# Driverless pallet stacker

**Who and why**
- For warehouse operators who run and repair their own fleet.
- It fetches pallets from the floor, carries them and stacks them to 1,600 mm, without a driver.

**Work**
- 1,400 kg, centred 600 mm from the fork face, lifted to 1,600 mm. Floor to top, laden, within 15 s.
- At least 1 m/s laden on flat indoor concrete.
- A 10-hour shift at a mean draw of 430 W.

**Must fit**
- Pallets 1,300 mm wide and 1,100 mm deep on three runners, each 88 mm wide, in the middle and at both edges. They are open below, with 108 mm from the floor to the underside of the deck boards.
- Drop places are open at the floor, 120 mm clear.
- Docks supply 100 A for a 24 V truck, through two sprung contacts 50 mm apart and 620 mm up, on the truck's left side as one looks away from the forks.

**Limits**
- Turning radius 1.5 m.
- Width 1,150 mm over everything.
- Height 2,200 mm with the forks down, for doorways.
- 900 kg without load, for the goods lift.

**Safety and repair**
- ISO 3691-4.
- Stop and isolating buttons withstand a 400 N blow.
- One mechanic changes running wheels on site with hand tools and a jack.
- Without power, a truck can be towed and its load lowered.

**Business**
- 400 a year.
- Build cost €19,000, to sell at about €38,000. Tooling for the whole truck is at most €25,000.
- The maker is a steel fabricator with its own machine shop. Its tumbler takes nothing over 300 mm, and edges on larger pieces cost hand time.

The designer's answer:

## What 1,400 kg at 600 mm asks for

The payload weighs 13.7 kN and loads the fork heels with 13.7 × 0.6 = 8.2 kN m, or 4.1 kN m a fork. That moment decides the layout.

A counterbalanced truck has its front axle about 100 mm behind the fork face. It must hold 1,400 × 0.7 = 980 kg m. The turning limit keeps its centre of mass about 0.75 m behind that axle, so it needs 1,300 kg merely to balance. The limit is 900 kg.

Pallets and drop places are open below, so I put support legs under the forks. The leg pivots stand 685 mm ahead of the fork face, and the load centre lies 85 mm inside them. The legs are 84 mm high at most, under the 120 mm that is free.

## Forks and wheels share 90 mm

The lowered fork top is at 90 mm, 18 mm under the deck boards. Fork and load wheel must both fit below it. A solid 40 mm fork over the wheel, with 6 mm of air, leaves 62 mm for the wheel even if the fork touches the boards. A 47 mm bearing would then have 7.5 mm of tyre and core around it.

Each fork is therefore a 6 mm channel, 220 × 60 mm, that nests over its leg, and the wheels can be 78 mm. Without ribs the channel would see about 350 MPa at the heel, which is the yield of S355. Two 20 mm ribs stand inside, beside the leg. Even if these 54 mm high ribs carried the heel moment alone through the carriage face, they would see 212 MPa.

The payload puts 1,400 × 968 / 1,053 = 1,290 kg on four wheels. With the truck's share, each bears about 400 kg, an estimate, against 700 kg rated. A rocker shares each leg's load between its two wheels. At the leg's root, 7.8 kN × 765 mm gives about 105 MPa in the S355 box of two 15 mm cheeks and two 12 mm plates. Lowered forks lie on humps of these cheeks, 6 mm above the wheels.

## A mast that passes doorways

A one-stage mast would always stand about 2,055 mm high. With the navigation lidar on top it would end only some 10 mm under the doorway limit. I use two stages. The ram lifts the inner mast by 770 mm, and chains lift the carriage twice as far, from 90 to 1,630 mm. The lidar sits on a fixed bridge and ends at 1,985 mm.

No driver has to look through the mast, so one central cylinder replaces a pair. It carries 2 × (1,400 + 139) + 106 = 3,184 kg, or 31.2 kN. The 50 mm ram needs 159 bar for that. The lift is rated for 180 bar, with relief at 200. At 6.8 of the pump's 7 l/min the forks rise 116 mm/s. A ball screw of this force would strain the cost target, and a valve with a hand knob lowers the load without power.

Each LH1044 leaf chain carries 7.5 kN and breaks at 67 kN. The carriage's rollers, 308 mm apart, take about 15 kN each against 46 kN rated. The crown rests on a spherical washer, so the mast can lean without bending the ram.

The uprights have threads for a mast guard, but across the front it would stand in the carriage's way. So the gaps round the crown have to spare hands and fingers. Lowered, it stays 106 mm above the gland's screws; with the gland 95 mm higher, 11 mm would be left. It passes the bridge at 25 mm, and the pallet camera too, as its front edge is cut back by 9 mm there. A straight edge would pass the camera at 16 mm. Beside the ram's hole the cut leaves 90 × 40 mm of steel, which 3.2 kN m loads with about 133 MPa.

## One rigid drive, two sprung castors

Two driven wheels that steer by speed difference would give four rigid supports with the legs, and one would lift on an uneven floor. One steered drive wheel on the centre line makes three. Two sprung castors steady the body. Their 2 mm shims come out as the drive tyre wears.

- **Traction:** rolling at 2 % of 2,180 kg takes 430 N. The 1.5 kW motor gives 5 N m × 24, about 110 N m after losses, or 960 N at the 230 mm wheel. At 3,000 rpm that is 1.5 m/s.
- **Steering:** turning on the spot scrubs the 75 mm tyre with roughly 50 N m. The gearmotor gives 1.27 × 40 × 5.125, about 240 N m after losses. At the 400 N m peak the pinion pushes its shaft with 3.5 kN, against 3.9 kN rated.

A sealed crossed roller ring carries the drive. Its seat and those of the steering posts are milled in one clamping of a loose 20 mm plate, which fixes the gears' centre distance. The welded deck would not hold it.

## Seeing round the body

A scanner at each rear corner leaves a blind wedge behind the truck, so a third looks out there. An 85 mm safety edge stands 60 mm beyond its guard. The truck creeps at 0.2 m/s at most, which the safety controller watches. The edge then needs 6 mm to switch, 12 to react and 22 to brake, together 40 mm. This counts on a grip of 0.5, as polyurethane on concrete can't be trusted beyond that. From 0.3 m/s it would need 6 + 18 + 49 = 73 mm. The width limit allows scanners and pendant to stand outside the 880 mm body.

## Steel that the shop can cut, covers it can afford

Castings and injection moulds would use up the €25,000 of tooling, and 400 trucks a year would not repay them. The structure is laser-cut, bent and sawn steel, welded and powder coated. Mast uprights are rolled channel. Pins, roller stubs and sheaves are turned. The two shaped covers are vacuum formed from 3 mm ABS on simple tools.

ABS alone would not take the blow on the buttons, so 4 mm S355 brackets lie under it. Small cut parts are tumbled. Large ones get a 0.3 mm edge break by brush, only where hands or cables touch.

Gearboxes, motors, power pack, castors, wheels, battery and most electronics are bought.

## Power and moving cables

The 24 V, 180 Ah battery holds 4.3 kWh. The dock contacts stay dead until the truck is docked. Pump and traction together could overload the 250 A main fuse, so the truck only creeps while it lifts.

Four leads reach the steered drive in a free loop of at least 0.6 m, so ±90° twists them by at most 150° a metre. Two carriage cables run over the sheaves beside the chains, kept taut by springs. The pressure hose needs bends of 85 mm and gets 88 mm.

## Build and repair order

The chassis is welded, and the anchor tie's dowel holes are reamed through it. After coating come wheels and drive, then inner mast, cylinder and carriage from above, then crown and chains. Hydraulics, electrics, covers and bridge follow. The crown is screwed on so that the carriage can come out again.

Once the leads of its scanner and safety edge are off, seven screws free the skirt, which opens the way to drive wheel and castors. Five more hold the drive wheel. Each load-wheel rocker hangs on one pin with a circlip. It is swapped whole, since its wheels' axles are pressed in.

## Check against the brief

The fourth safety scanner asked for below is not yet in the model that follows, and holds up its release.

- **1,400 kg at 600 mm to 1,600 mm:** height and lifting force are met, with the stop at 1,630 mm and 159 of the rated 180 bar. Strength is shown for static load on forks, legs, crown, chains and carriage rollers only. Bending of the mast uprights and fatigue of the welds must be worked out before release. Stability is to be tested.
- **Lift within 15 s:** met, 13 s.
- **1 m/s laden:** met. The drive reaches 1.5 m/s.
- **10 hours:** not met on one charge. 4,320 Wh / 430 W = 10.0 h would empty the battery, so the truck must dock before then. The buyer has still to be asked whether the shift allows a charging stop; if not, the truck needs a larger battery.
- **Pallets and drop places:** met. Besides the heights above, the runners leave gaps of (1,300 − 3 × 88) / 2 = 518 mm for the 220 mm forks. A pallet against the face leaves 25 mm of fork tip standing out beyond it.
- **Docks:** met, by two contacts for 100 A, 50 mm apart and 620 mm up on the left side.
- **Turning radius:** met, 1.33 m.
- **Width:** met, 1,030 mm over the pendant's button and the far scanner guard.
- **Height:** met, 1,985 mm.
- **Mass:** about 780 kg by adding up the assemblies; to be weighed.
- **400 N blow:** to be tested. At 3 mm the left top bracket would reach about 300 MPa on average, against 355 at yield, and the isolator sits off the middle of its bracket. At 4 mm it sees 300 × (3/4)² = 169 MPa, which leaves room for the uneven load. The buttons on console and pendant have no such bracket. What 400 N does to the console's 2 mm sheet and the pendant's ABS case has to be calculated before release, and either stiffened if it yields.
- **Wheel change:** to be tested.
- **Towing and lowering without power:** lowering is met, by the valve's knob. Towing is to be tested. Two screws release the brake, but a drive wheel that stopped at an angle must also be straightened. For this a block on the traction motor's flange has three sockets for a 16 mm bar, one of which always points to the rear, where the lower cover comes off. The bar turns the drive against the unbraked steering motor. That takes about 50 N m for the tyre's scrub and 20 N m for the gears' losses, or 70 / 0.5 = 140 N at the end of a half-metre bar. Screws, sockets and knob lie behind the lower cover, nine screws away.
- **ISO 3691-4:** not met yet, and to be tested, with two weak spots.
  - With the forks above about 1.1 m, the raised mast blocks part of the lidar's forward view. Whether the rest is enough to place a pallet at 1,600 mm must be tested before release; if it isn't, a second lidar has to look past the mast.
  - The body hides a wedge ahead of the fork tips from the scanners, and no safety edge guards the tips. Another safety scanner must watch this wedge. Its place has to be worked out, since mast and load can hide the view; until then, forks-first travel needs fenced lanes.
- **Build cost and tooling:** not costed. Parts and shop hours have yet to be added up against the €19,000, and tools against the €25,000. Welded plate, formed covers, one cylinder and one drive serve them.

design.py (build123d, millimetres) builds the pieces and their assembly, and ends with product, the parts list, where each made piece names the folder of its shop programs. Its other words: bodies: what moves as one, the first standing still; joins: how the copies of a body hold; joints: a tree, each at 0 in the pose drawn; stops: copies that meet at the end of a range; loops: pins that close a linkage; couples: gears, screws, belts and cables; rolls: how it runs on the floor; springs: their two ends; cables: drawn only; order: each copy with the way it comes from, and how far; show: about six seconds of the product at work; along: threaded on before the wire is fixed; carries: the load of its use; yearly: how many are made in a year; spec: the ratings, loads, sizes and flows of such a product; drives: what moves each axis; tools: tool points with their payload; unit: two parts of one bought reducer or screw; tolerances: datums, sizes and fits that matter, by piece. Part 1 of 6:

FILE: design.py
"""Slim autonomous pallet stacker, 1400 kg to 1600 mm. x runs from the fork tips to the body; x = 0 is the fork face."""

import math

from build123d import *


SIDES = (-1, 1)  # right (towards -y) and left
PITCH = {3: 0.5, 4: 0.7, 5: 0.8, 6: 1, 8: 1.25, 10: 1.5, 12: 1.75, 16: 2}  # ISO 261, coarse
CLEAR = {3: 3.4, 4: 4.5, 5: 5.5, 6: 6.6, 8: 9, 10: 11, 12: 13.5, 16: 17.5}  # ISO 273, medium
LEAD_IN, PRESS = 1, 0.015
EDGE_BREAK = 0.3  # on the cut edges that a hand or a tied cable meets: large pieces are brushed at the bench, small ones are tumbled and drawn square
BEND_LAND = 0.5  # an edge that runs on past a flange's end keeps its break off the bend
GROMMET_HOLE, CABLE_GLAND, CABLE_GLAND_H = 20, 12, 22  # glands M12 x 1.5
CLINCH_HOLE = {4: 5.4, 5: 6.4}  # self-clinching nuts
STUD_HOLE = 8  # clears the collar of a weld stud M6
SENSOR_D, SENSOR_L, SENSOR_HOLE, SENSOR_NUT = 12, 45, 12.5, 4  # M12 x 1 inductive switches

# Lift
STROKE = 770  # of ram and inner mast; the forks go twice as far
RISE = 91
FORK_LOW = 90
FORK_Z = FORK_LOW + 2 * RISE
FINGER_GAP = 25  # between the crown and all that it passes, ISO 13854

# Body shell
BODY_Y, SHELL_T, SHELL_R, SHELL_Z = 440, 5, 6, 30
BODY_REAR, BODY_CORNER = 95, 378
NOSE_X = 528  # inside of skirt and lower cover
NOSE_Y = BODY_Y - (NOSE_X - BODY_CORNER)  # the corners are cut off at 45 degrees
NOSE_R = 10
SHOULDER_Z, NECK_Z, SETBACK = 1034, 1100, 50
HAUNCH = [(177, 1194), (132, NECK_Z)]  # the side plate's rear edge above its flange
REAR_FLANGE_Z, FRONT_FLANGE = 1060, 50
TOP_X, TOP_Z, TOP_SLOPE = 177, 1232, 13  # rear end and slope of the top cover's rim
WALL_X, WALL_T, WALL_TOP = 200, 6, 1220  # bulkhead
WALL_FACE = WALL_X + WALL_T
DECK_Z, DECK_T = 310, 20  # top face
OPTION_THREAD, SKID_THREAD = (241, 1077), (310, 52)  # in the right side plate and under each side scanner, closed by screws
SKIRT_SCREW_Z, SKIRT_SCREW_Y = (110, 270), (-200, 0, 200)  # into the side plates and the deck's edge; the skirt comes off for the wheels
SKIRT_HOLE = 7  # ISO 273, coarse
RATING_PLATE, RATING_PLATE_AT, RATING_RIVETS = (120, 80, 1), (115, 955), (110, 70)  # riveted to the bulkhead, behind the mast
RIVET = (3, 6, 5.2, 1.8)  # ISO 8746: shank and its length, head and its height

# Legs and load wheels
LEG_Y, LEG_TIP, LEG_Z0, LEG_Z1 = 334, -785, 18, 76
LEG_GAP, CHEEK_T, LEG_PLATE_T, LEG_PLATE_END = 90, 15, 12, -585
LEG_HALF = LEG_GAP / 2 + CHEEK_T
WHEEL_REST, HEEL_REST, REST_RAMP = (LEG_TIP + 40, LEG_PLATE_END), (-10, 48), 12  # humps on the cheeks carry the lowered forks 6 mm over the wheels
LOAD_WHEEL_D, LOAD_WHEEL_W, WHEEL_SPACER = 78, 70, 1
ROCKER_X, ROCKER_ARM, ROCKER_TAIL, ROCKER_SWING = -685, 53, 120, 4  # a rocker shares each leg's load between its two wheels
ROCKER_T, ROCKER_H, ROCKER_GAP = 8, 44, LOAD_WHEEL_W + 2 * WHEEL_SPACER + 0.4
AXLE_D, AXLE_END_D, BUSH_D = 20, 16, 23  # bearings 6204, bushes ISO 3547
END_PLAY = 1  # of sheaves and pins between welded cheeks
BASE_X, BASE_Z, BASE_T = 80, 70, 40

# Castors
CASTOR_X, CASTOR_Y, CASTOR_H, CASTOR_D, CASTOR_TRAIL = 322, 322, 190, 125, 38
CASTOR_PLATE, CASTOR_HOLES, CASTOR_PLATE_T = (110, 135), (80, 105), 8  # ISO 22883 top plate
CASTOR_PIVOT, CASTOR_SWING = (41, -115), 4.5  # of the swing arm, which gives the wheel 6 mm up and down
CASTOR_SPRING, CASTOR_SPRING_AT = (24, 4.5, 72), (-19, 44, -106)  # outside, wire and fitted length; two bear 90 kg, the drive wheel takes the rest
SEAT_T, STUB_TUBE, STUB_WALL = 12, 80, 5
SHIM_T, SHIMS, SHIM_WINDOW = 2, 6, (80, 70)  # they set the arms to mid travel after welding; then one comes out for each 2 mm that the drive tyre wears
SHIM_PACK = SHIMS * SHIM_T

# Mast
CHANNEL_W, CHANNEL_T = 114, 12
INNER_X, INNER_Y, INNER_H, INNER_L = 121, 340, 68, 1278  # middle, back of the web, flange, length
OUTER_X, OUTER_Y, OUTER_H, OUTER_TOP = WALL_X - CHANNEL_W / 2, LEG_Y + LEG_HALF, 50, 1320
GUARD_THREADS_FRONT, GUARD_THREAD_SIDE = [(362, 1012), (378, 1184)], (37, 1180)  # for a mast guard, closed by screws
INNER_Z = LEG_Z1 + RISE
CROWN_Z, CROWN_T, CROWN_X, CROWN_Y, CROWN_R = INNER_Z + INNER_L, 40, (60, WALL_FACE - FINGER_GAP), 344, 12
CROWN_INSET = 7  # its screws stand in the corners of the channels
CROWN_CUT = (66, 90)  # half widths of the cut in its front edge, which lets the pallet camera pass
CROWN_DOWEL = (6, 24)  # one in each web sets the inner mast's width
LOWER_TIE_Z, LOWER_TIE_H, LOWER_TIE_T = 44, 80, 15  # from the inner mast's foot
ROLLER_D, ROLLER_W, ROLLER_BORE = 89.6, 26, 35  # the channels are rolled to 90 +1/-0 between their tracks
MAST_ROLLER_Z, MAST_COLLAR = (74, 434), 8  # from the inner mast's foot
COLLAR_D, PILOT_D, MAST_PILOT_L, STUB_END = 46, 25, 10, 4.5
PLUG_D, PLUG_DEPTH, PLUG_L, PLUG_PLAY = 20, 14, 14, 0.6  # a set screw moves each wear plug 3 mm in or out to this play
CIRCLIP = {20: (19, 1.2, 1.3, 4), 25: (23.9, 1.2, 1.3, 4.4), 35: (33, 1.5, 1.6, 5.6)}  # DIN 471: groove, ring, groove width, lug
TIE_Z, TIE_T, TIE_X, TIE_Y, TIE_RING, TIE_PLAY = 1000, 25, 138, 240, 116, 4  # anchor tie, and the barrel's play in it
TIE_SCREW_Y, TIE_DOWEL_Y, TIE_DOWEL = (-224, -176, 176, 224), (-200, 200), (10, 40)  # the dowels take the pull of the chains, in holes reamed through tie and chassis together
MAST_TIE_Z, MAST_TIE_H, MAST_TIE_T = 985, 65, 20  # behind the bulkhead; it leads the chains' moment into the outer uprights
MAST_TIE_FACE = WALL_FACE + MAST_TIE_T
LIMIT_SWITCHES, LIMIT_REACH = [(120, LEG_Z1 + LOWER_TIE_Z), (-310, 957)], 5  # they see the lower tie from 2 mm, 2 and 13 mm before the stops; the upper one at its end, where the load bows it least
LIMIT_SET = 5  # each is set up or down in a slot
HEIGHT_ENCODER = (168, 100)

# Chains and sheaves: leaf chain LH1044, ISO 4347
CHAIN_PITCH, CHAIN_H, CHAIN_W, CHAIN_INNER, CHAIN_PIN, CHAIN_Y = 15.875, 15, 22, 12, 6, 200
LINKS, LINKS_WRAP, LINKS_REAR = 81, 10, 19
FREE_LINKS = range(13, 73)  # those that pass over the sheaves
CHAIN_R = CHAIN_PITCH / 2 / math.sin(math.pi / LINKS_WRAP / 2)
SHEAVE_X, SHEAVE_DROP, SHEAVE_Y, SHEAVE_W, SHEAVE_D = 112, 62, 193, 50, 118  # the rims run 3 mm under the crown, so no slack chain or cable leaves its groove
SHEAVE_Z = CROWN_Z - SHEAVE_DROP
SHEAVE_BEARING = (25, 47, 30)  # one roller bearing SL04 5005, right under the chain: 65 kN static against 15 kN
SHEAVE_LIP, SHEAVE_SPACER, SHEAVE_SLEEVE = 42, (25.1, 32, 5.5), (25.1, 32, 19.5)  # the outer ring lies between lip and circlip, the inner one between these two
BORE_CLIP = (49.5, 1.75, 1.85, 6.4)  # DIN 472 for 47: groove, ring, groove width, lug
LUG_T, LUG_R, LUG_GAP = 15, 30, 56
HARNESS_D, HARNESS_Y, HARNESS_FOOT_Y = 6.5, 178, 166  # the carriage's cables run over the sheaves beside the chains
HARNESS_Z = 1060
TENSIONER_Y, TENSIONER_L, TENSIONER_D, TENSIONER_WIRE = 163, 95, 10, 1.2  # a spring keeps each cable taut, and the slack lies below its grip

# Lift cylinder
RAM_X, RAM_D, BARREL_D, BARREL_BORE = 122, 50, 76, 60
RAM_GROUND = RAM_D - 0.08  # f7 with its chrome
FOOT_PILOT_L, FOOT_THREAD = 20, 19
FOOT_H, FOOT_PILOT, FOOT_SPIGOT, PORT_H, PORT_D, OILWAY_D = 45, 24, 10, 22, 18, 10  # port M18 x 1.5, ISO 9974
PORT_FLAT_D, PORT_Y = 30, -34.5  # its spot face
BLEED_TURN, BLEED_Z, BLEED_THREAD, BLEED_SEAT, BLEED_D = 225, -16, 12, 15, 3  # lets the air out just under the gland's O-ring
FLANGE_Z, FLANGE_D, FLANGE_T, FLANGE_SOCKET, GLAND_PCD, GLAND_SCREWS = 1210, 110, 30, 8, 92, 6  # the lowered crown leaves a hand 106 over the gland's screws
GLAND_H, GLAND_SPIGOT = 30, 45
ROD_SEAL, WIPER, GLAND_RING = (60, 8, 6), (58, 5, 23), (55.2, 5.4, -13)  # groove diameter, width and place, ISO 5597, 6195, 3601
BACKUP_T, BACKUP_CUT, BACKUP_SLANT = 1.4, 0.2, 30  # a back-up ring ISO 3601-4 lies over the O-ring in its groove, and keeps it out of the gap round the spigot
WIPER_MOUTH, WIPER_H = 55.5, 8  # the wiper's lip stands out of the gland, ISO 6195 A
PISTON_H, PISTON_SPIGOT, PISTON_SPIGOT_L, RAM_THREAD = 25, 30, 10, 30
RAM_PIN, RAM_PIN_HOLE, RAM_PIN_PLAY, RAM_SEAT_H = 20, 22, 0.3, 11.15  # the crown rests on a spherical washer DIN 6319, and leans without the ram
RAM_FOOT = FLANGE_Z - GLAND_SPIGOT - STROKE + RISE

# Carriage and forks; heights from the forks' top
FACE_T, FACE_Y, FACE_TOP_Y, FACE_TOP, FACE_SHOULDER, FACE_R = 8, 465, 380, 436, 258, 15
RIM_T, RIM_X = 5, 40
FORK_Y, FORK_W, FORK_H, FORK_T, FORK_R = 330, 220, 60, 6, 8
FORK_L, FORK_FLANGE_L, FORK_END_W = 1050, 930, 136
NOSE_CHEEK_T, NOSE_CHEEK_H = 8, 50  # carry the flanges on along the taper
RIB_T, RIB_Y, RIB_L, RIB_TAPER = 20, 86, 680, 450  # each rib is one plate with its upright shank
HEEL_X, KNEE_TOP = 70, (20, 250)
HEEL_W, HEEL_H = 50, 80  # a block joins each fork's two shanks
BAR_X, BAR_W, BAR_H = 14, 30, 60
BRACKET_Y, BRACKET_T, BRACKET_X, BRACKET_TOP = 266, RIB_T, 165, 420
CARRIAGE_ROLLER_Z, CARRIAGE_COLLAR = (62, 370), 28
SIDE_ROLLER_D, SIDE_ROLLER_Z, SIDE_LUG_X, SIDE_LUG_T, SIDE_LUG_H = 35, (142, 290), 125, 20, 44  # KRE35
ECCENTRIC_D, ECCENTRIC_L, ECCENTRIC, FOLLOWER_L, FOLLOWER_THREAD = 20, 14, 1, 32.5, 17  # turning its collar sets the side play
SIDE_ROLLER_Y = INNER_Y - CHANNEL_T - SIDE_ROLLER_D / 2 - PLUG_PLAY
ANCHOR_BAR_Z, ANCHOR_BAR_T, ANCHOR_BAR_X, ANCHOR_BAR_WAIST = 210, 25, 88, 60
TIP_X, TIP_L, TIP_H, TIP_W, TIP_R = -1125, 165, 50, 124, 12
TIP_WIDEST, TIP_TAIL, TIP_TAIL_R = (50, 140), (85, 104), 30  # place and width; the tail lies between the nose cheeks
TIP_SINK, TIP_THREAD, TIP_WAY = 13.5, 16, 10
TIP_SCREWS = [(x, side * 40) for x in (-1030, -975) for side in SIDES]
TIP_POCKET, TIP_POCKET_X, EYE_D, EYE_L = (100, 50, 40), 75, 18, 50  # wiring room and M18 x 1 light sensor
EYE_RECESS_D, EYE_RECESS = 32, 5  # keeps knocks off the sensor
FLAP_Y, FLAP_W, FLAP_T, FLAP_DEPTH, FLAP_Z, FLAP_TOP = 165, 49, 2, 12, 2, 130
FLAP_HOLE, FLAP_HOLE_Z, FLAP_PIP = (18, 10), 103, (12, 9)
FLAP_PIVOT, FLAP_PIN = (18, 114), 6
FLAP_LEAN, FLAP_SWING = 7, 8  # only its foot stands out; it is flush with the face a degree before its stop
SLOT_W, SLOT_Z, SLOT_TOP = 57, -2, 164
HOLDER_T, HOLDER_X, HOLDER_Z, HOLDER_TOP = 2, 36, 58, 145
FLAP_SENSOR_X, FLAP_SENSOR_Z = 3.5, 72  # 6.6 mm from the flap at rest, 1.5 mm from the flush one
SPRING_Z, SPRING_D, SPRING_WIRE, SPRING_POCKET, SPRING_FREE = 36, 10, 0.8, 10, 40
SPRING_X = round(FLAP_PIVOT[0] + (FLAP_T - FLAP_PIVOT[0]) / math.cos(math.radians(FLAP_LEAN)) - (FLAP_PIVOT[1] - SPRING_Z - SPRING_D / 2) * math.tan(math.radians(FLAP_LEAN)), 2)
SPRING_L = BAR_X + SPRING_POCKET - SPRING_X
CAMERA, CAMERA_X, CAMERA_EARS = (40, 84, 128), 24, 104
HUB, HUB_HOLES, HUB_PITCH = (40, 170, 24), 152, 18

# Steered drive
DRIVE_X, WHEEL_D, WHEEL_W, WHEEL_PCD = 368, 230, 75, 80
SLEW_BORE, SLEW_D, SLEW_H, SLEW_RACE, SLEW_PCI, SLEW_PCO, SLEW_HOLES = 115, 240, 28, 178, 139, 217, 12  # crossed roller ring RU178
SLEW_SEAT, SLEW_SEAT_D, SINK_D, SINK_H = 2, SLEW_D + 0.06, 14, 9
DRIVE_PLATE, DRIVE_PLATE_T, DRIVE_PLATE_R, DRIVE_TONGUE = 260, 20, 20, (84, -212)  # milled on its own, and screwed onto the welded deck
DRIVE_PLATE_HOLE, DECK_HOLE = 190, 230
DRIVE_PLATE_PITCH, DRIVE_DOWEL, DRIVE_DOWELS = 206, (10, 20), [(78, 112), (0, -190)]
DOWEL_SLOT = (DRIVE_DOWEL[0] + 2, DRIVE_DOWEL[0] + 0.04)  # the first dowel places the plate; the second, in a slot that points at the first, only clocks it
DRIVE_PLATE_Z = DECK_Z + DRIVE_PLATE_T
SLEW_Z = DRIVE_PLATE_Z - SLEW_SEAT
MODULE, GEAR_TEETH, PINION_TEETH, BACKLASH = 2, 123, 24, 0.1
GEAR_PAD, GEAR_PAD_D, GEAR_W, GEAR_SPIGOT, GEAR_BORE = 4, 165, 24, 5, 60
GEAR_Z = SLEW_Z + SLEW_H + GEAR_PAD
MOTOR_Z, MOTOR_PILOT, MOTOR_PILOT_H, MOTOR_PCD = GEAR_Z + GEAR_W, 110, 4, 145  # 130 mm servo flange
MOTOR_THREAD = 16
GEAR_HUB = [(0, 0), (GEAR_PAD_D, 0), (GEAR_PAD_D, -GEAR_PAD), (SLEW_BORE - 0.04, -GEAR_PAD), (SLEW_BORE - 0.04, LEAD_IN - GEAR_PAD - GEAR_SPIGOT), (SLEW_BORE - 2, -GEAR_PAD - GEAR_SPIGOT), (0, -GEAR_PAD - GEAR_SPIGOT)]
LAYSHAFT_Y, HELICAL_RATIO, BEVEL_RATIO = -70, 4, 6
PINION_Y = -MODULE * (GEAR_TEETH + PINION_TEETH) / 2
PINION_W, PINION_HUB, PINION_HUB_H, PINION_BORE, KEY_W, KEY_TOP = 26, 40, 10, 22, 6, 13.8  # keyway to DIN 6885
PINION_Z, PINION_TURN = MOTOR_Z + 1, -90 / PINION_TEETH  # its teeth lie at the shaft's shoulder, its hub below
STEER_Z, STEER_T, STEER_PILOT, STEER_PCD, STEER_RATIO = MOTOR_Z + 3, 10, 80, 100, 40  # size 90 planetary flange
STEER_CLEAR = 184  # round the traction motor's flange
STEER_POSTS, STEER_POST_D = [(x, y) for x in (-62, 62) for y in (-130, -190)], 24
STEER_SPIGOT, STEER_SPIGOT_L = 16, 4  # the posts sit in drive plate and steering plate, and so fix the centre distance
ZERO_SWITCH, ZERO_GAP, ZERO_MARK = (60, -90), 2, 12
STEER_STOP, STOP_SLEEVE = (0, 105), (10.5, 22, 28)  # meets the steering plate at about 125 degrees, where the leads' loop still has slack
GEAR_CLAMP_HOLES = [(-92, 0), (92, 0)]  # hold the gear on the mill
TURN_BLOCK, TURN_SOCKET, TURN_SOCKETS = (128, 176, 25), (16.5, 20), (-68, 0, 68)  # half a ring on the traction motor's flange; a bar in one of its sockets turns a dead drive, and one always points forward
DRIVE_CLAMP_HOLES = [(i * 114, j * 80) for i in SIDES for j in SIDES]  # hold the drive plate on the mill

# Supply and hydraulics
BATTERY, BATTERY_Y = (210, 230, 670), 260
CLAMP_Y, CLAMP_W, CLAMP_LEG, CLAMP_HOLES = 320, 80, 40, 50
STRAP_T, STRAP_H, STRAP_EAR, STRAP_Z = 3, 40, 23, (420, 620)
PUMP_X, PUMP_Y, PUMP_Z, PUMP_HOLES = 282, -320, 680, 82
PUMP_PLATE, PUMP_PLATE_HOLES, PUMP_SINK = (170, 90, 8), (140, 60), 18
HOSE_D, HOSE_Y, HOSE_X, HOSE_HOLE = 16, -200, 266, 30
HOSE_BEND = 90  # the hose is EN 857 2SC DN 8, for 350 bar and bends of 85 or more
CHARGER, CHARGER_HOLES, CHARGER_POLES = (300, 620), 130, 50
CHARGER_SPIGOT, CHARGER_STUD = (84, 34, 8), 36  # the block's spigot lines its window in the side plate
SOCKET, SOCKET_FLANGE, SOCKET_BODY, SOCKET_HOLES = (266, 1115), (88, 44, 4), (56, 28, 40), 74  # for a hand charger, under a cap
SOCKET_POLES = {"plus": -18, "pilot": 0, "minus": 18}
DECK_CABLE_HOLES = [(360, -410), (360, 410), (222, 80), (480, -215), (512, 110)]

# Electrics; a unit is (y, z, width, height, depth, columns and rows of plugs)
PANEL_Y, PANEL_Z, PANEL_T, PANEL_STANDOFF = (-165, 140), (660, 1185), 3, 25
PANEL_FACE = WALL_FACE + PANEL_STANDOFF + PANEL_T
PANEL_HOLES = [(y, z) for y in (PANEL_Y[0] + 12, PANEL_Y[1] - 12) for z in (PANEL_Z[0] + 12, PANEL_Z[1] - 12)]
UNITS = {
    "Steering driver": (-80, 712, 120, 60, 36, 6, 1),
    "Minus busbar": (-75, 775, 150, 22, 30, 5, 1),
    "Traction driver": (-75, 848, 150, 110, 56, 4, 2),
    "Vehicle controller": (-70, 1105, 150, 80, 50, 6, 2),
    "Radio": (-65, 1166, 80, 32, 30, 3, 1),
    "Converter": (70, 712, 110, 60, 56, 5, 1),
    "Branch fuses": (82, 773, 90, 26, 30, 5, 1),
    "Precharge relay": (82, 805, 80, 26, 40, 3, 1),
    "Contactor": (82, 850, 80, 50, 60, 3, 2),
    "Main fuse": (82, 893, 80, 24, 30, 2, 1),
    "Safety controller": (82, 978, 90, 130, 60, 4, 6),
    "Charge contactor": (82, 1098, 84, 36, 50, 3, 1),
    "Charge fuse": (82, 1140, 80, 24, 30, 3, 1),
}
UNIT_EAR, UNIT_FOOT, PLUG_H = 7, 3, 12
LACING_STANDOFF, LACING_T, LACING_BAR = 140, 3, 14  # the harness frame, to which the cables are tied
LACING_Y, LACING_Z = (-153, 15, 131), (752, 908, 1060, 1178)  # its bars
LACING_X, LACING_POSTS = PANEL_FACE + LACING_STANDOFF, [(y, z) for y in LACING_Y[::2] for z in LACING_Z[::2]]
FUSE_LEAD_DIP = 10
CLIP_Y, CLIP_D, CLIP_AXIS, CLIP_SCREW, CLIP_LEGS = -130, 25, 14.8, 21, 1.8  # a P-clip holds the drive's four leads where their loop starts
LOOP_END, LOOP_Z = (480, 20), 945  # the loop arches over from the clip and comes down here; 0.6 m or more of each lead is free to bend and twist
MOTOR_CABLE_D = 18
LOOP_LEADS = {"motor": (3.4, 225), "brake": (9.3, 5), "driver": (9.3, 45), "safety": (9.3, 85)}  # where each lies in the clip: radius, and angle from the arch
BOARD, BOARD_AT, BOARD_HOLES, BOARD_STANDOFF = (170, 100, 1.6), (-68, 990), (160, 90), 10
BOARD_POST = (0, -30)  # a fifth standoff takes the push on the fuses
BOARD_PITCH, BOARD_ROW = 21, 40  # plugs along both long edges
BOARD_PLUGS = {
    name: ((k - 3) * BOARD_PITCH, side * BOARD_ROW)
    for side, row in zip(SIDES, (("pump", "valve", "safe rail", None, "safety", "carriage", "supply"), ("right lamp", "front lamp", "left lamp", "signal lamp", "sounder", "commands", "controller")))
    for k, name in enumerate(row)
    if name
}

# Covers and console
COVER_T, SHELL_GAP, COVER_SCREW_IN, COVER_SCREW_Z = 1.5, 2, 30, (360, 660, 960)
VENT, VENT_PITCH, VENT_COUNT, VENT_Z = (90, 8), (110, 20), (4, 5), (430, 880)
ABS_T, HOOD_DEPTH, HOOD_SCREW_Y, HOOD_SCREW_Z = 3, 178, (-220, 0, 220), 1008
TOP_H, TOP_DRAFT, TOP_R, TOP_CORNER_R, TOP_SEAM = 30, 4, 14, 40, 1
ABS_OVER = 0.1  # the formed sheet stays thickest on top of its tool
TOP_MAST_NOTCH, TOP_POST_NOTCH = 22, 80
STOP_BUTTON, ISOLATOR, TOP_WAY = (112, 360), (120, 295), (60, 110)  # along the slope and across
PANEL_HOLE = 22.3  # IEC 60947-5-1
TOP_BRACKET_T, TOP_BRACKET_U, TOP_BRACKET_Y = 4, (14, 150), (335, 250)  # right and left one
TOP_SCREW_U, TOP_SCREW_DROP, TOP_COVER_SCREW_U, TOP_SCREW_Y = (26, 78), 18, (36, 68), 405
CONSOLE_X, CONSOLE_TOP, CONSOLE_T, CONSOLE_SCREW_Z = 335, 1440, 2, (1285, 1400)
CONSOLE_VENTS, CONSOLE_VENT_D = [(308, 1384 + 12 * k) for k in range(3)], 6
CONSOLE_RIM, CONSOLE_RIM_Y = (8, 4), (196, 157)  # the edging round the console's back: its section, and its half width below and above
DISPLAY, DISPLAY_CUT, DISPLAY_HOLES, DISPLAY_Z = (220, 150), (192, 122), (206, 136), 1335
CONSOLE_CONTROLS = {"stop": (180, 1385), "buzzer": (180, 1295), "key": (-180, 1385), "reset": (-180, 1295), "pendant": (-180, 1340)}
AERIAL_X, AERIAL_Y, AERIAL_D, AERIAL_L = 219, 314, 26, 130
SCANNER, SCANNER_X, SCANNER_HOLES = (84, 50, 58), 335, 56
SCANNER_ROWS = (0, -12)  # its two pairs of threads: the side ones hang by the first, the front one by the second
GUARD_T, GUARD_Z, GUARD_L, GUARD_W, GUARD_X, GUARD_H, GUARD_HOLES = 3, 180, 150, 55, 305, 36, 126
FRONT_SCANNER_X, FRONT_GUARD_Z, FRONT_GUARD_W, FRONT_GUARD_X = 531, 200, 96, 558  # the third scanner sees what the nose hides from the other two
FRONT_GUARD_HOLES, FRONT_WINDOW_Z = 60, 92
PENDANT, PENDANT_X, PENDANT_Z, GRIP_D, GRIP_L = (146, 76, 104), 215, 800, 38, 110
CRADLE_T, CRADLE_W, CRADLE_Z, CRADLE_SCREWS, CRADLE_SLOT = 3, 100, 622, [(-25, 740), (30, 640)], 14
PENDANT_LOOP = [(215, -481, 625), (330, -475, 660), (400, -465, 840), (394, -449, 1020), (432, -360, 1115), (512, -260, 1150), (505, -190, 1228), (452, -180, 1312)]  # its cable
BUMPER_Z, BUMPER_H, BUMPER_WING, BUMPER_LAP = 35, 50, 40, 140
BUMPER_T = 85  # 60 ahead of the scanner's guard; from 0.2 m/s, laden, the truck takes 6 to switch it, 12 to react and 22 to brake
BUMPER_RAIL, BUMPER_LIP, BUMPER_SCREW_Y = (14, 540, 35), 6, (-240, -80, 80, 240)  # the rubber's lips grip behind the rail's head

# Sensor bridge
POST, POST_WALL, POST_Y, POST_Z = 50, 4, 223, 1050
POST_X = WALL_FACE + POST / 2
POST_TIE_X, POST_TIE_Y, POST_TIE_CUT, POST_TIE_T = (WALL_FACE, 262), 330, 26, 20
POST_WAY, BRIDGE_SCREW_Y = 30, (-285, -165, 165, 285)
HEAD_X, HEAD_FRONT, HEAD_TOP_X, HEAD_T, HEAD_R = WALL_FACE, 345, 295, 3, 20
HEAD_Z, HEAD_SILL, HEAD_SHOULDER, HEAD_TOP, HEAD_Y, HEAD_TOP_Y = 1650, 1717, 1735, 1850, 252, 181
SILL_GAP = 1  # at each end of the sill, to the bent arch; it is welded to beam and window plate only
WINDOW_Y, WINDOW_TOP_Y, WINDOW_TOP = 190, 134, 1812
ARCH_SCREW_X, ARCH_SCREW_UP = 232, (40, 82)  # along each slope of the arch, for accessories
HATCH, HATCH_X, HATCH_LAP = (80, 300), 275, 20  # under the head; the plugs of lamps and lidar lie behind it
HATCH_SCREWS = [(HATCH_X + i * 25, j * (HATCH[1] + HATCH_LAP) / 2) for i in SIDES for j in SIDES]
LAMP_X, LAMP_Z, LAMP_D, LAMP_HOLES, LAMP_SCREW_RISE, LAMP_WAY = 245, 1675, 64, 40, 30, 14
LAMP_TILTS = (21, 21, 15)  # from plumb; the side beams pass the top cover by 25 mm, and draw their lines 0.5 m from the body
BEACON_X, BEACON_D, BEACON_HOLES, BEACON_FOOT = 300, 60, 76, 3
LIDAR_X, LIDAR_D, LIDAR_H, LIDAR_PCD = 263, 100, 104, 80
LIDAR_PLATE, LIDAR_SPACER, LIDAR_POSTS = (114, 156, 5), 30, [(x, y) for x in (224, 280) for y in (-64, 64)]
LIDAR_Z = HEAD_TOP + LIDAR_SPACER + LIDAR_PLATE[2]
LIDAR_WAY, LIDAR_HOLE = (252, 0), 30  # passes the lidar's M12 plug

# The load
PALLET, PALLET_X, PALLET_Y, BOARD_T, BOARD_W, DECK_BOARDS = (1100, 1300, 128), -14, -45, 20, 88, 6
CARTON, CARTON_AT, CARTON_FLAP = (262, 410, 245), (-688, 30), 128

UP = (Align.CENTER, Align.CENTER, Align.MIN)
DOWN = (Align.CENTER, Align.CENTER, Align.MAX)
X, Y, Z = Vector(1, 0, 0), Vector(0, 1, 0), Vector(0, 0, 1)
TOP_PLANE = Plane(Pos(TOP_X, 0, TOP_Z) * Rot(0, TOP_SLOPE, 0))


def facing(at, way):
    """The place at a point whose z axis points one way."""
    return Plane(origin=at, z_dir=way).location


def ring(pcd, count, start=0):
    return [(pcd / 2 * math.cos(a := math.radians(start + 360 * k / count)), pcd / 2 * math.sin(a)) for k in range(count)]


def corners(width, height):
    return [(i * width / 2, j * height / 2) for i in SIDES for j in SIDES]


def block(xs, ys, zs, mode=Mode.ADD):
    with Locations((sum(xs) / 2, sum(ys) / 2, sum(zs) / 2)):
        Box(*(abs(b - a) for a, b in (xs, ys, zs)), mode=mode)


def boss(d, height, *places):
    with Locations(*places or [(0, 0, 0)]):
        Cylinder(d / 2, height, align=UP)


def holes(d, depth, *places):
    """Holes from each place down its z axis."""
    with Locations(*places):
        Cylinder(d / 2, depth, align=DOWN, mode=Mode.SUBTRACT)


def tapped(d, depth, *places):
    """Blind threads, drilled three pitches deeper."""
    holes(d, depth, *places)
    holes(d - PITCH[d], depth + 3 * PITCH[d], *places)


def break_edges(sheet, size):
    """Chamfers outline and openings on both faces of a flat or bent sheet, but not its round holes; 0 leaves it as cut."""
    if size:
        faces, rim = sheet.faces().sort_by(SortBy.AREA), []
        skin = list(faces[-2:])
        for face in skin:
            for edge in face.edges():
                other = next(f for f in faces if f != face and edge in f.edges())
                if face.normal_at(edge @ 0.5).get_angle(other.normal_at(edge @ 0.5)) > 1:
                    rim.append(edge)
                elif other not in skin:
                    skin.append(other)
        chamfer([edge for edge in rim if not edge.is_closed], size)


def outline(points, radius=0, rounded=None):
    """A polygon, with all corners or the numbered ones rounded."""
    with BuildSketch() as sketch:
        turning = sum(a[0] * b[1] - a[1] * b[0] for a, b in zip(points, [*points[1:], points[0]]))
        Polygon(*(points if turning > 0 else points[::-1]), align=None)
        if radius:
            fillet([sketch.vertices().sort_by_distance((*points[k], 0))[0] for k in rounded or range(len(points))], radius)
    return sketch.sketch


def mirrored(half):
    """The points of a half outline, followed by their images across the second axis."""
    return [*half, *((-u, v) for u, v in reversed(half))]


def bent(path, thickness, radius):
    """The section of a bent sheet that lies to the left of a path; radius is the inner one."""
    points = [Vector(p) for p in path]
    ways = [(b - a).normalized() for a, b in zip(points, points[1:])]
    lefts = [Z.cross(way) for way in (ways[0], *ways, ways[-1])]
    backs = [p + (a + b) * (thickness / (1 + a.dot(b))) for p, a, b in zip(points, lefts, lefts[1:])]
    with BuildSketch() as sketch:
        Polygon(*points, *backs[::-1], align=None)
        for k in range(1, len(points) - 1):
            inner, outer = (backs[k], points[k]) if ways[k - 1].cross(ways[k]).Z > 0 else (points[k], backs[k])
            fillet(sketch.vertices().sort_by_distance(outer)[0], radius + thickness)
            fillet(sketch.vertices().sort_by_distance(inner)[0], radius)
    return sketch.sketch


def turned(profile):
    """A half section (diameter, z), ready to be revolved about z."""
    return Plane.XZ * outline([(d / 2, z) for d, z in profile])


def toothed(teeth):
    """Involute spur teeth of 20 degrees, the first on the x axis."""
    pitch, angle = MODULE * teeth / 2, math.radians(20)
    base, tip, root = pitch * math.cos(angle), pitch + MODULE, pitch - 1.25 * MODULE
    start = max(base, root)

    def flank(radius, tooth, side):
        roll = math.acos(min(base / radius, 1))
        half = (math.pi * MODULE / 2 - BACKLASH) / 2 / pitch + math.tan(angle) - angle - math.tan(roll) + roll
        turn = 2 * math.pi * tooth / teeth + side * half
        return radius * math.cos(turn), radius * math.sin(turn)

    edges = []
    for k in range(teeth):
        for side in SIDES:
            edges.append(Edge.make_three_point_arc(*(flank(r, k, side) for r in (start, pitch, tip))))
            if root < start:
                edges.append(Edge.make_line(flank(root, k, side), flank(start, k, side)))
        edges += [Edge.make_line(flank(tip, k, -1), flank(tip, k, 1)), Edge.make_line(flank(root, k, 1), flank(root, k + 1, -1))]
    return Face(Wire(edges))


def on_corner(side, z, out=0):
    """A place on the body's slanted front corner, facing out."""
    way = Vector(1, side, 0).normalized()
    return facing(Vector(BODY_CORNER, side * BODY_Y, z) + Vector(1, -side, 0).normalized() * COVER_SCREW_IN + way * out, way)


def on_side(side, x, z, out=0):
    return facing((x, side * (BODY_Y + out), z), Y * side)


def on_wall(y, z, x=WALL_FACE):
    return Plane.YZ.location * Pos(y, z, x)


def on_top(u, y, up=TOP_H + ABS_OVER):
    return TOP_PLANE.location * Pos(u, y, up)


def top_height(x, up=0):
    slope = math.radians(TOP_SLOPE)
    return TOP_Z + up / math.cos(slope) - (x - TOP_X) * math.tan(slope)


def unit_holes(name):
    y, z, width, *_ = UNITS[name]
    return [(y + side * (width / 2 + UNIT_EAR), z) for side in SIDES]


CROWN_SCREWS = [(INNER_X + i * (CHANNEL_W / 2 - CROWN_INSET), j * (INNER_Y - CROWN_INSET)) for j in SIDES for i in SIDES]
CROWN_DOWELS = [(INNER_X, side * (INNER_Y - CHANNEL_T / 2)) for side in SIDES]
DRIVE_PLATE_SCREWS = corners(DRIVE_PLATE_PITCH, DRIVE_PLATE_PITCH)
PLATE_RIVETS = [(RATING_PLATE_AT[0] + y, RATING_PLATE_AT[1] + z) for y, z in corners(*RATING_RIVETS)]
STRAP_STUDS = [(BATTERY_Y + side * (BATTERY[1] / 2 + STRAP_EAR - 9), z) for z in STRAP_Z for side in SIDES]
CLAMP_STUDS = [(CLAMP_Y + side * CLAMP_HOLES / 2, DECK_Z + BATTERY[2] + CLAMP_LEG - 14) for side in SIDES]
PUMP_STUDS = [(PUMP_Y + y, PUMP_Z + z) for y, z in corners(*PUMP_PLATE_HOLES)]
BOARD_POSTS = [*corners(*BOARD_HOLES), BOARD_POST]
BOARD_SCREWS = [(BOARD_AT[0] + y, BOARD_AT[1] + z) for y, z in BOARD_POSTS]
TOP_SIDE_SCREWS = [(p.X, p.Z) for p in (on_top(u, 0, -TOP_SCREW_DROP).position for u in TOP_SCREW_U)]
GUARD_SCREWS = [(GUARD_X + side * GUARD_HOLES / 2, GUARD_Z + GUARD_H - 14) for side in SIDES]
SCANNER_WAY = (SCANNER_X, GUARD_Z - 22)
ENCODER_SCREWS = [(HEIGHT_ENCODER[0], HEIGHT_ENCODER[1] + side * 38) for side in SIDES]
HARNESS_WAYS, ENCODER_WAY = [(side * HARNESS_Y, HARNESS_Z) for side in SIDES], (HEIGHT_ENCODER[1], HARNESS_Z + 3)
SKIRT_WAY = (-215, BUMPER_Z + BUMPER_H / 2)
SKIRT_SCREWS = [*(on_corner(side, z, SHELL_T) for side in SIDES for z in SKIRT_SCREW_Z), *(on_wall(y, DECK_Z - DECK_T / 2, NOSE_X + SHELL_T) for y in SKIRT_SCREW_Y)]
FRONT_GUARD_SCREWS = [(side * FRONT_GUARD_HOLES / 2, FRONT_GUARD_Z + GUARD_H - 14) for side in SIDES]
TIE_HOLES, TIE_DOWELS = ([(y, TIE_Z + TIE_T / 2) for y in ys] for ys in (TIE_SCREW_Y, TIE_DOWEL_Y))
TENSIONERS = [(SHEAVE_X + CHAIN_R, side * TENSIONER_Y) for side in SIDES]


# Chassis


def make_bulkhead(edge=EDGE_BREAK):
    with BuildPart() as plate:
        half, notch = BODY_Y - SHELL_T, WALL_TOP - 40
        extrude(Plane.YZ * outline(mirrored([(half, SHELL_Z), (half, notch), (half - 20, notch), (half - 20, WALL_TOP)]), 6, (2, 5)), WALL_T)
        for d, spots in (
            (CLEAR[12], TIE_HOLES),
            (HOSE_HOLE, [(HOSE_Y, BASE_Z + PORT_H)]),
            (TIE_DOWEL[0], TIE_DOWELS),
            (GROMMET_HOLE, [ENCODER_WAY]),
            (CABLE_GLAND, HARNESS_WAYS),
            (6, PANEL_HOLES),
            (RIVET[0], PLATE_RIVETS),
        ):
            holes(d, WALL_T, *(on_wall(y, z, WALL_T) for y, z in spots))
        with BuildSketch(Plane.YZ):
            with Locations(*LIMIT_SWITCHES):
                SlotCenterToCenter(2 * LIMIT_SET, SENSOR_HOLE, rotation=90)
        extrude(amount=WALL_T, mode=Mode.SUBTRACT)
        break_edges(plate, edge)
    return plate.part


def make_mast_tie():
    with BuildPart() as tie:
        block((0, MAST_TIE_T), (-OUTER_Y, OUTER_Y), (MAST_TIE_Z, MAST_TIE_Z + MAST_TIE_H))
        for d, spots in ((CLEAR[12], TIE_HOLES), (TIE_DOWEL[0], TIE_DOWELS)):
            holes(d, MAST_TIE_T, *(on_wall(y, z, MAST_TIE_T) for y, z in spots))
    return tie.part


def side_plate(side, threads, edge):
    """A side of the body, with a rear flange against the mast and a slanted front flange for the covers."""
    outer = SHELL_R + SHELL_T
    rear, front, run = BODY_REAR + outer + BEND_LAND, BODY_CORNER - outer * math.tan(math.pi / 8), FRONT_FLANGE / math.sqrt(2)
    neck = BODY_CORNER - SETBACK - SHELL_GAP
    web = [(rear, SHELL_Z), (front, SHELL_Z), (front, SHOULDER_Z - SHELL_GAP), (neck, NECK_Z - 4), (neck, top_height(neck)), (TOP_X, TOP_Z), *HAUNCH, (rear, REAR_FLANGE_Z + 10)]
    with BuildPart() as plate:
        extrude(Plane.XZ.offset(BODY_Y - SHELL_T) * outline(web), SHELL_T)
        extrude(Pos(0, 0, SHELL_Z) * bent([(BODY_REAR, -OUTER_Y), (BODY_REAR, -BODY_Y), (rear + 20, -BODY_Y)], SHELL_T, SHELL_R), REAR_FLANGE_Z - SHELL_Z)
        extrude(Pos(0, 0, SHELL_Z) * bent([(front - 20, -BODY_Y), (BODY_CORNER, -BODY_Y), (BODY_CORNER + run, run - BODY_Y)], SHELL_T, SHELL_R), SHOULDER_Z - SHELL_GAP - SHELL_Z)
        holes(5, SHELL_T, *(on_corner(-1, z) for z in COVER_SCREW_Z), *(on_side(-1, x, z) for x, z in GUARD_SCREWS + threads))
        holes(CLEAR[5], SHELL_T, *(on_side(-1, x, z) for x, z in TOP_SIDE_SCREWS))
        holes(6, SHELL_T, *(on_corner(-1, z) for z in SKIRT_SCREW_Z), on_side(-1, *SKID_THREAD))
        holes(GROMMET_HOLE, SHELL_T, on_side(-1, *SCANNER_WAY))
        if side < 0:
            holes(6, SHELL_T, on_side(-1, *OPTION_THREAD))
        else:
            with BuildSketch(Plane.XZ.offset(BODY_Y - SHELL_T)):
                with Locations(CHARGER):
                    RectangleRounded(CHARGER_SPIGOT[0] + 1, CHARGER_SPIGOT[1] + 1, 6)
                with Locations(SOCKET):
                    RectangleRounded(SOCKET_BODY[0] + 1, SOCKET_BODY[1] + 1, 4)
            extrude(amount=SHELL_T, mode=Mode.SUBTRACT)
            mirror(about=Plane.XZ, mode=Mode.REPLACE)
        break_edges(plate, edge)
    return plate.part


def make_right_side_plate(edge=EDGE_BREAK):
    return side_plate(-1, [(PENDANT_X + x, z) for x, z in CRADLE_SCREWS], edge)


def make_left_side_plate(edge=EDGE_BREAK):
    (x, z), (socket_x, socket_z) = CHARGER, SOCKET
    return side_plate(1, [spot for side in SIDES for spot in ((x, z + side * CHARGER_HOLES / 2), (socket_x + side * SOCKET_HOLES / 2, socket_z))], edge)


def nose_path(lap):
    """The inside of the body's front, from the left corner to the right one; it starts lap along each corner."""
    x, y = BODY_CORNER + lap / math.sqrt(2), BODY_Y - lap / math.sqrt(2)
    return [(x, y), (NOSE_X, NOSE_Y), (NOSE_X, -NOSE_Y), (x, -y)]


def make_skirt(edge=EDGE_BREAK):
    """z = 0 is the floor."""
    front, top = NOSE_X + SHELL_T, FRONT_GUARD_Z + 2 * GUARD_T + 1
    with BuildPart() as skirt:
        extrude(Pos(0, 0, SHELL_Z) * bent(nose_path(16), SHELL_T, NOSE_R), DECK_Z - SHELL_Z)
        holes(SKIRT_HOLE, SHELL_T, *SKIRT_SCREWS)
        holes(CLEAR[5], SHELL_T, *(on_wall(y, z, front) for y, z in FRONT_GUARD_SCREWS))
        holes(CLEAR[6], SHELL_T, *(on_wall(y, SKIRT_WAY[1], front) for y in BUMPER_SCREW_Y))
        holes(12, SHELL_T, on_wall(*SKIRT_WAY, front))  # the bumper's lead
        with BuildSketch(Plane.YZ.offset(NOSE_X)):
            with Locations((0, FRONT_WINDOW_Z)):
                RectangleRounded(FRONT_GUARD_W + 8, top - FRONT_WINDOW_Z, 4, align=(Align.CENTER, Align.MIN))
        extrude(amount=SHELL_T, mode=Mode.SUBTRACT)
        break_edges(skirt, edge)
    return skirt.part


def make_deck():
    """Origin on the steering axis, in the top face."""
    rear, front, half, cut = WALL_FACE - DRIVE_X, NOSE_X - DRIVE_X, BODY_Y - SHELL_T, NOSE_X - BODY_CORNER + 4
    with BuildPart() as deck:
        extrude(outline([(rear, -half), (front - cut, -half), (front, cut - half), (front, half - cut), (front - cut, half), (rear, half)]), -DECK_T)
        holes(DECK_HOLE, DECK_T, (0, 0))
        holes(10, DECK_T, *DRIVE_PLATE_SCREWS)
        holes(DRIVE_DOWEL[0], DRIVE_DOWEL[1] / 2 + 2, *DRIVE_DOWELS)
        holes(CLEAR[12], DECK_T, *STEER_POSTS)  # clear the ends of the posts' screws
        tapped(6, 14, *(on_wall(y, -DECK_T / 2, front) for y in SKIRT_SCREW_Y))
        holes(HOSE_HOLE, DECK_T, (HOSE_X - DRIVE_X, HOSE_Y))
        holes(CABLE_GLAND, DECK_T, *((x - DRIVE_X, y) for x, y in DECK_CABLE_HOLES))
    return deck.part


def make_leg_cheek(edge=EDGE_BREAK):
    """Its nose runs up into the rest beside the wheels; a second rest stands under the fork's heel."""
    rest = FORK_LOW - FORK_T
    nose = [(WHEEL_REST[0], rest), (LEG_TIP, LEG_Z1 - 25), (LEG_TIP, LEG_Z0 + 10), (LEG_TIP + 20, LEG_Z0)]
    heel = [(HEEL_REST[1] + REST_RAMP, LEG_Z1), (HEEL_REST[1], rest), (HEEL_REST[0], rest), (HEEL_REST[0] - REST_RAMP, LEG_Z1)]
    top = [(WALL_X, LEG_Z1), *heel, (WHEEL_REST[1] + REST_RAMP, LEG_Z1), (WHEEL_REST[1], rest)]
    with BuildPart() as cheek:
        extrude(Plane.XZ * outline([*nose, (WALL_X, LEG_Z0), *top], 10, (0, 1, 2, 3, *range(6, 12))), CHEEK_T / 2, both=True)
        holes(BUSH_D, CHEEK_T, facing((ROCKER_X, CHEEK_T / 2, LOAD_WHEEL_D / 2), Y))
        break_edges(cheek, edge)
    return cheek.part


def make_leg_plate():
    with BuildPart() as plate:
        Box(WALL_X - LEG_PLATE_END, LEG_GAP, LEG_PLATE_T, align=UP)
        chamfer(plate.edges().filter_by(Plane.YZ), EDGE_BREAK)
    return plate.part


def make_base_tie():
    """Origin on the cylinder's axis, in the top face."""
    seat, depth = FOOT_PILOT + 0.5, FOOT_PILOT_L + 2
    with BuildPart() as tie:
        block((BASE_X - RAM_X, WALL_X - RAM_X), (LEG_HALF - LEG_Y, LEG_Y - LEG_HALF), (-BASE_T, 0))
        revolve(turned([(0, 0), (seat, 0), (seat, -depth), (0, -depth - 0.3 * seat)]), Axis.Z, mode=Mode.SUBTRACT)  # ends in the drill's point
        holes(CLEAR[10], BASE_T, (0, 0))
    return tie.part


def channel(flange):
    """A rolled mast section, its back on the x axis and its flanges towards +y."""
    half = CHANNEL_W / 2
    return outline(mirrored([(half, 0), (half, flange), (half - CHANNEL_T, flange), (half - CHANNEL_T, CHANNEL_T)]))


def make_outer_upright():
    with BuildPart() as upright:
        extrude(channel(OUTER_H), OUTER_TOP - LEG_Z1)
        chamfer(upright.edges().group_by(Axis.Z)[-1], EDGE_BREAK)
        holes(6, CHANNEL_T, *(facing((side * CHANNEL_W / 2, OUTER_Y - y, z - LEG_Z1), X * side) for side in SIDES for y, z in GUARD_THREADS_FRONT))
        holes(6, CHANNEL_T, *(facing((side * GUARD_THREAD_SIDE[0], 0, GUARD_THREAD_SIDE[1] - LEG_Z1), -Y) for side in SIDES))
    return upright.part


def square_tube(size, wall):
    with BuildSketch() as section:
        RectangleRounded(size, size, 2 * wall)
        RectangleRounded(size - 2 * wall, size - 2 * wall, wall, mode=Mode.SUBTRACT)
    return section.sketch

def make_castor_stub():
    with BuildPart() as stub:
        extrude(square_tube(STUB_TUBE, STUB_WALL), DECK_Z - DECK_T - CASTOR_H - SHIM_PACK - SEAT_T)
    return stub.part


def make_castor_seat():
    with BuildPart() as seat:
        with BuildSketch():
            RectangleRounded(*CASTOR_PLATE, 10)
        extrude(amount=SEAT_T)
        holes(10, SEAT_T, *((x, y, SEAT_T) for x, y in corners(*CASTOR_HOLES)))
        holes(GROMMET_HOLE, SEAT_T, (0, 0, SEAT_T))  # vents the stub
    return seat.part


def make_castor_shim():
    with BuildPart() as shim:
        with BuildSketch():
            RectangleRounded(*CASTOR_PLATE, 10)
            RectangleRounded(*SHIM_WINDOW, 10, mode=Mode.SUBTRACT)
        extrude(amount=SHIM_T)
        holes(CLEAR[10], SHIM_T, *((x, y, SHIM_T) for x, y in corners(*CASTOR_HOLES)))
    return shim.part


def make_post():
    with BuildPart() as post:
        extrude(square_tube(POST, POST_WALL), CROWN_Z - POST_Z)
        holes(4, POST_WALL, *(facing((0, -POST / 2, z - POST_Z), -Y) for z in CONSOLE_SCREW_Z))
    return post.part


def post_plate(screw_hole, edge, threads=()):
    rear, front = (x - POST_X for x in POST_TIE_X)
    with BuildPart() as plate:
        half = [(POST_TIE_Y, rear), (POST_TIE_Y, front - POST_TIE_CUT), (POST_TIE_Y - POST_TIE_CUT, front)]
        extrude(outline([(x, y) for y, x in mirrored(half)], 8), POST_TIE_T)
        holes(POST_WAY, POST_TIE_T, *((0, side * POST_Y, POST_TIE_T) for side in SIDES))
        holes(screw_hole, POST_TIE_T, *((0, y, POST_TIE_T) for y in BRIDGE_SCREW_Y))
        for x, y in threads:
            holes(8, POST_TIE_T, (x - POST_X, y, POST_TIE_T))
        break_edges(plate, edge)
    return plate.part


def make_post_tie(edge=EDGE_BREAK):
    return post_plate(10, edge, [(AERIAL_X, side * AERIAL_Y) for side in SIDES])


CONSOLE_BACK_Z = round(top_height(WALL_FACE, TOP_H + 1))


def make_console_back():
    with BuildPart() as plate:
        block((0, CONSOLE_T), (POST / 2 - POST_Y, POST_Y - POST / 2), (0, CROWN_Z - CONSOLE_BACK_Z))
    return plate.part


def make_console_rim():
    (width, thickness), (foot, head), height = CONSOLE_RIM, CONSOLE_RIM_Y, CROWN_Z - CONSOLE_BACK_Z - 2
    with BuildPart() as rim:
        extrude(Plane.YZ * bent([(-head, height), (-foot, 0), (foot, 0), (head, height)], width, width), thickness, dir=-X)
    return rim.part


# Load wheels


def pin_profile(d, grip):
    """A headed pin with a circlip groove just past its grip; it is 0.02 under size."""
    groove, _, width, _ = CIRCLIP[d]
    shank, head, end = d - 0.02, d + 8, grip + width + 3
    return [(0, -4), (head - 1, -4), (head, -3.5), (head, 0), (shank, 0), (shank, grip), (groove, grip), (groove, grip + width), (shank, grip + width), (shank, end - LEAD_IN), (shank - 2 * LEAD_IN, end), (0, end)]


def make_rocker_pin():
    with BuildPart() as pin:
        revolve(turned(pin_profile(AXLE_D, 2 * LEG_HALF + END_PLAY)), Axis.Z)
    return pin.part


def make_rocker_plate():
    """Origin on the pivot, y is up. Its tail meets the leg's plates at both ends of the swing."""
    swing = math.radians(ROCKER_SWING)
    low, high = (round((z - LOAD_WHEEL_D / 2 + side * ROCKER_TAIL * math.sin(swing)) / math.cos(swing), 1) for z, side in ((LEG_Z0 + LEG_PLATE_T, 1), (LEG_Z1 - LEG_PLATE_T, -1)))
    with BuildPart() as plate:
        with BuildSketch():
            SlotCenterToCenter(2 * ROCKER_ARM, ROCKER_H)
            add(outline([(ROCKER_ARM, low), (ROCKER_TAIL, low), (ROCKER_TAIL, high), (ROCKER_ARM, high)]))
        extrude(amount=ROCKER_T / 2, both=True)
        holes(AXLE_D, ROCKER_T, (0, 0, ROCKER_T / 2))
        holes(AXLE_END_D, ROCKER_T, *((side * ROCKER_ARM, 0, ROCKER_T / 2) for side in SIDES))
    return plate.part


def make_load_axle():
    """Its ends are pressed into the rocker plates, up to the shoulders."""
    seat, tight, shoulder, end = AXLE_D - 0.02, AXLE_END_D + 3 * PRESS, ROCKER_GAP / 2, ROCKER_GAP / 2 + ROCKER_T - 0.2
    half = [(0, end), (tight - 1, end), (tight, end - LEAD_IN), (tight, shoulder), (seat - 0.6, shoulder), (seat, shoulder - 0.3)]
    with BuildPart() as axle:
        revolve(turned([*half, *((d, -z) for d, z in half[::-1])]), Axis.Z)
    return axle.part


# Inner mast


def inner_upright(side):
    with BuildPart() as upright:
        extrude(channel(INNER_H), INNER_L)
        holes(PILOT_D, CHANNEL_T, *(facing((side * (INNER_X - OUTER_X), 0, z), -Y) for z in MAST_ROLLER_Z))
        tapped(8, 20, *((x - INNER_X, CROWN_INSET, INNER_L) for x, _ in CROWN_SCREWS[:2]))
        holes(CROWN_DOWEL[0], CROWN_DOWEL[1] / 2 + 2, (0, CHANNEL_T / 2, INNER_L))
    return upright.part


def make_right_inner_upright():
    return inner_upright(-1)


def make_left_inner_upright():
    return inner_upright(1)


def make_lower_tie():
    with BuildPart() as tie:
        block((0, LOWER_TIE_T), (10 - INNER_Y, INNER_Y - 10), (0, LOWER_TIE_H))
    return tie.part


def stub_profile(pilot, collar):
    """A weld-in roller stub from its pilot to its end; z = 0 is the face that it is welded to."""
    groove, _, width, _ = CIRCLIP[ROLLER_BORE]
    shank, seat, clip = PILOT_D - 0.2, ROLLER_BORE - 0.02, collar + ROLLER_W + 0.1
    end = collar + ROLLER_W + STUB_END
    return [(0, -pilot), (shank - 2 * LEAD_IN, -pilot), (shank, LEAD_IN - pilot), (shank, 0), (COLLAR_D, 0), (COLLAR_D, collar), (seat, collar), (seat, clip), (groove, clip), (groove, clip + width), (seat, clip + width), (seat, end - 0.5), (seat - 1, end), (0, end)]


def make_mast_stub():
    with BuildPart() as stub:
        revolve(turned(stub_profile(MAST_PILOT_L, MAST_COLLAR)), Axis.Z)
        holes(PLUG_D, PLUG_DEPTH, (0, 0, MAST_COLLAR + ROLLER_W + STUB_END))
        holes(12, MAST_PILOT_L + MAST_COLLAR + ROLLER_W + STUB_END, facing((0, 0, -MAST_PILOT_L), -Z))  # for the plug's set screw
    return stub.part


PLUG_Y = OUTER_Y - CHANNEL_T - PLUG_PLAY - PLUG_L


def make_wear_plug():
    """Takes the inner mast's side thrust on the outer channel's web."""
    with BuildPart() as plug:
        boss(PLUG_D - 0.06, PLUG_L)
        chamfer(plug.edges().filter_by(GeomType.CIRCLE), LEAD_IN)
    return plug.part


def make_crown(edge=EDGE_BREAK):
    (front, rear), (inner, outer) = CROWN_X, CROWN_CUT
    half = [(CROWN_Y, rear), (CROWN_Y, front), (outer, front), (inner, CAMERA_X + CAMERA[0] / 2 + FINGER_GAP)]
    with BuildPart() as crown:
        extrude(outline([(x, y) for y, x in mirrored(half)], CROWN_R), CROWN_T)
        holes(CLEAR[8], CROWN_T, *((x, y, CROWN_T) for x, y in CROWN_SCREWS))
        holes(CROWN_DOWEL[0], CROWN_T, *((x, y, CROWN_T) for x, y in CROWN_DOWELS))
        holes(RAM_PIN_HOLE, CROWN_T, (RAM_X, 0, CROWN_T))
        tapped(6, 12, facing((*HEIGHT_ENCODER, 0), -Z))  # eye for the measuring wire
        break_edges(crown, edge)
    return crown.part


def make_sheave_lug():
    with BuildPart() as lug:
        with BuildSketch(Plane.XZ):
            Circle(LUG_R)
            Rectangle(2 * LUG_R, SHEAVE_DROP, align=(Align.CENTER, Align.MIN))
            Circle(SHEAVE_BEARING[0] / 2, mode=Mode.SUBTRACT)
        extrude(amount=LUG_T / 2, both=True)
        holes(6, LUG_R, facing((0, 0, -LUG_R), -Z))  # for the screw that locks the pin
    return lug.part


def make_sheave():
    """z runs outwards: first the groove for the carriage's cable, then the chain's track with the bearing's seat under it."""
    seat, mouth, (groove, _, slot, _) = SHEAVE_BEARING[1] - PRESS, SHEAVE_BEARING[1] + 0.4, BORE_CLIP
    cable, chain = (y - SHEAVE_Y + SHEAVE_W / 2 for y in (HARNESS_Y, CHAIN_Y))
    rim = [(SHEAVE_D - 1, 0), (SHEAVE_D, 0.5)]
    for middle, half, floor in ((cable, HARNESS_D / 2 + 1, 2 * CHAIN_R - HARNESS_D - 1), (chain, CHAIN_W / 2 + 1, 2 * CHAIN_R - CHAIN_H)):
        rim += [(SHEAVE_D, middle - half), (round(floor, 1) - 0.1, middle - half), (round(floor, 1) - 0.1, middle + half), (SHEAVE_D, middle + half)]
    rim += [(SHEAVE_D, SHEAVE_W - 0.5), (SHEAVE_D - 1, SHEAVE_W)]
    near, far = (chain + side * SHEAVE_BEARING[2] / 2 for side in SIDES)
    bore = [(mouth + 1, 0), (mouth, 0.5), (mouth, near - 8), (seat, near - 7), (seat, near - slot), (groove, near - slot), (groove, near), (seat, near), (seat, far), (SHEAVE_LIP, far), (SHEAVE_LIP, SHEAVE_W)]
    with BuildPart() as sheave:
        revolve(turned([*rim, *bore[::-1]]), Axis.Z)
    return sheave.part


def make_sheave_pin():
    with BuildPart() as pin:
        revolve(turned(pin_profile(SHEAVE_BEARING[0], LUG_GAP + 2 * LUG_T + END_PLAY)), Axis.Z)
    return pin.part


def make_anchor_tie(edge=EDGE_BREAK):
    """Holds the fixed ends of the chains and steadies the cylinder. Origin on the cylinder's axis."""
    back = WALL_X - RAM_X
    with BuildPart() as tie:
        with BuildSketch():
            add(outline([(TIE_X - RAM_X, -TIE_Y), (back, -TIE_Y), (back, TIE_Y), (TIE_X - RAM_X, TIE_Y)], 10, (0, 3)))
            Circle(TIE_RING / 2)
            Circle(BARREL_D / 2 + TIE_PLAY, mode=Mode.SUBTRACT)
        extrude(amount=TIE_T)
        holes(CLEAR[16], TIE_T, *((SHEAVE_X + CHAIN_R - RAM_X, side * CHAIN_Y, TIE_T) for side in SIDES))
        holes(5, TIE_T, *((x - RAM_X, y, TIE_T) for x, y in ENCODER_SCREWS))
        holes(6, TIE_T, *((x - RAM_X, y, TIE_T) for x, y in TENSIONERS))
        tapped(12, 22, *(facing((back, y, TIE_T / 2), X) for y in TIE_SCREW_Y))
        holes(TIE_DOWEL[0], TIE_DOWEL[1] / 2 + 2, *(facing((back, y, TIE_T / 2), X) for y in TIE_DOWEL_Y))
        break_edges(tie, edge)
    return tie.part


# Lift cylinder: a single-acting ram


def make_barrel():
    with BuildPart() as barrel:
        with BuildSketch():
            Circle(BARREL_D / 2)
            Circle(BARREL_BORE / 2, mode=Mode.SUBTRACT)
        extrude(amount=FLANGE_Z - FLANGE_T + FLANGE_SOCKET - BASE_Z - FOOT_H)
    return barrel.part
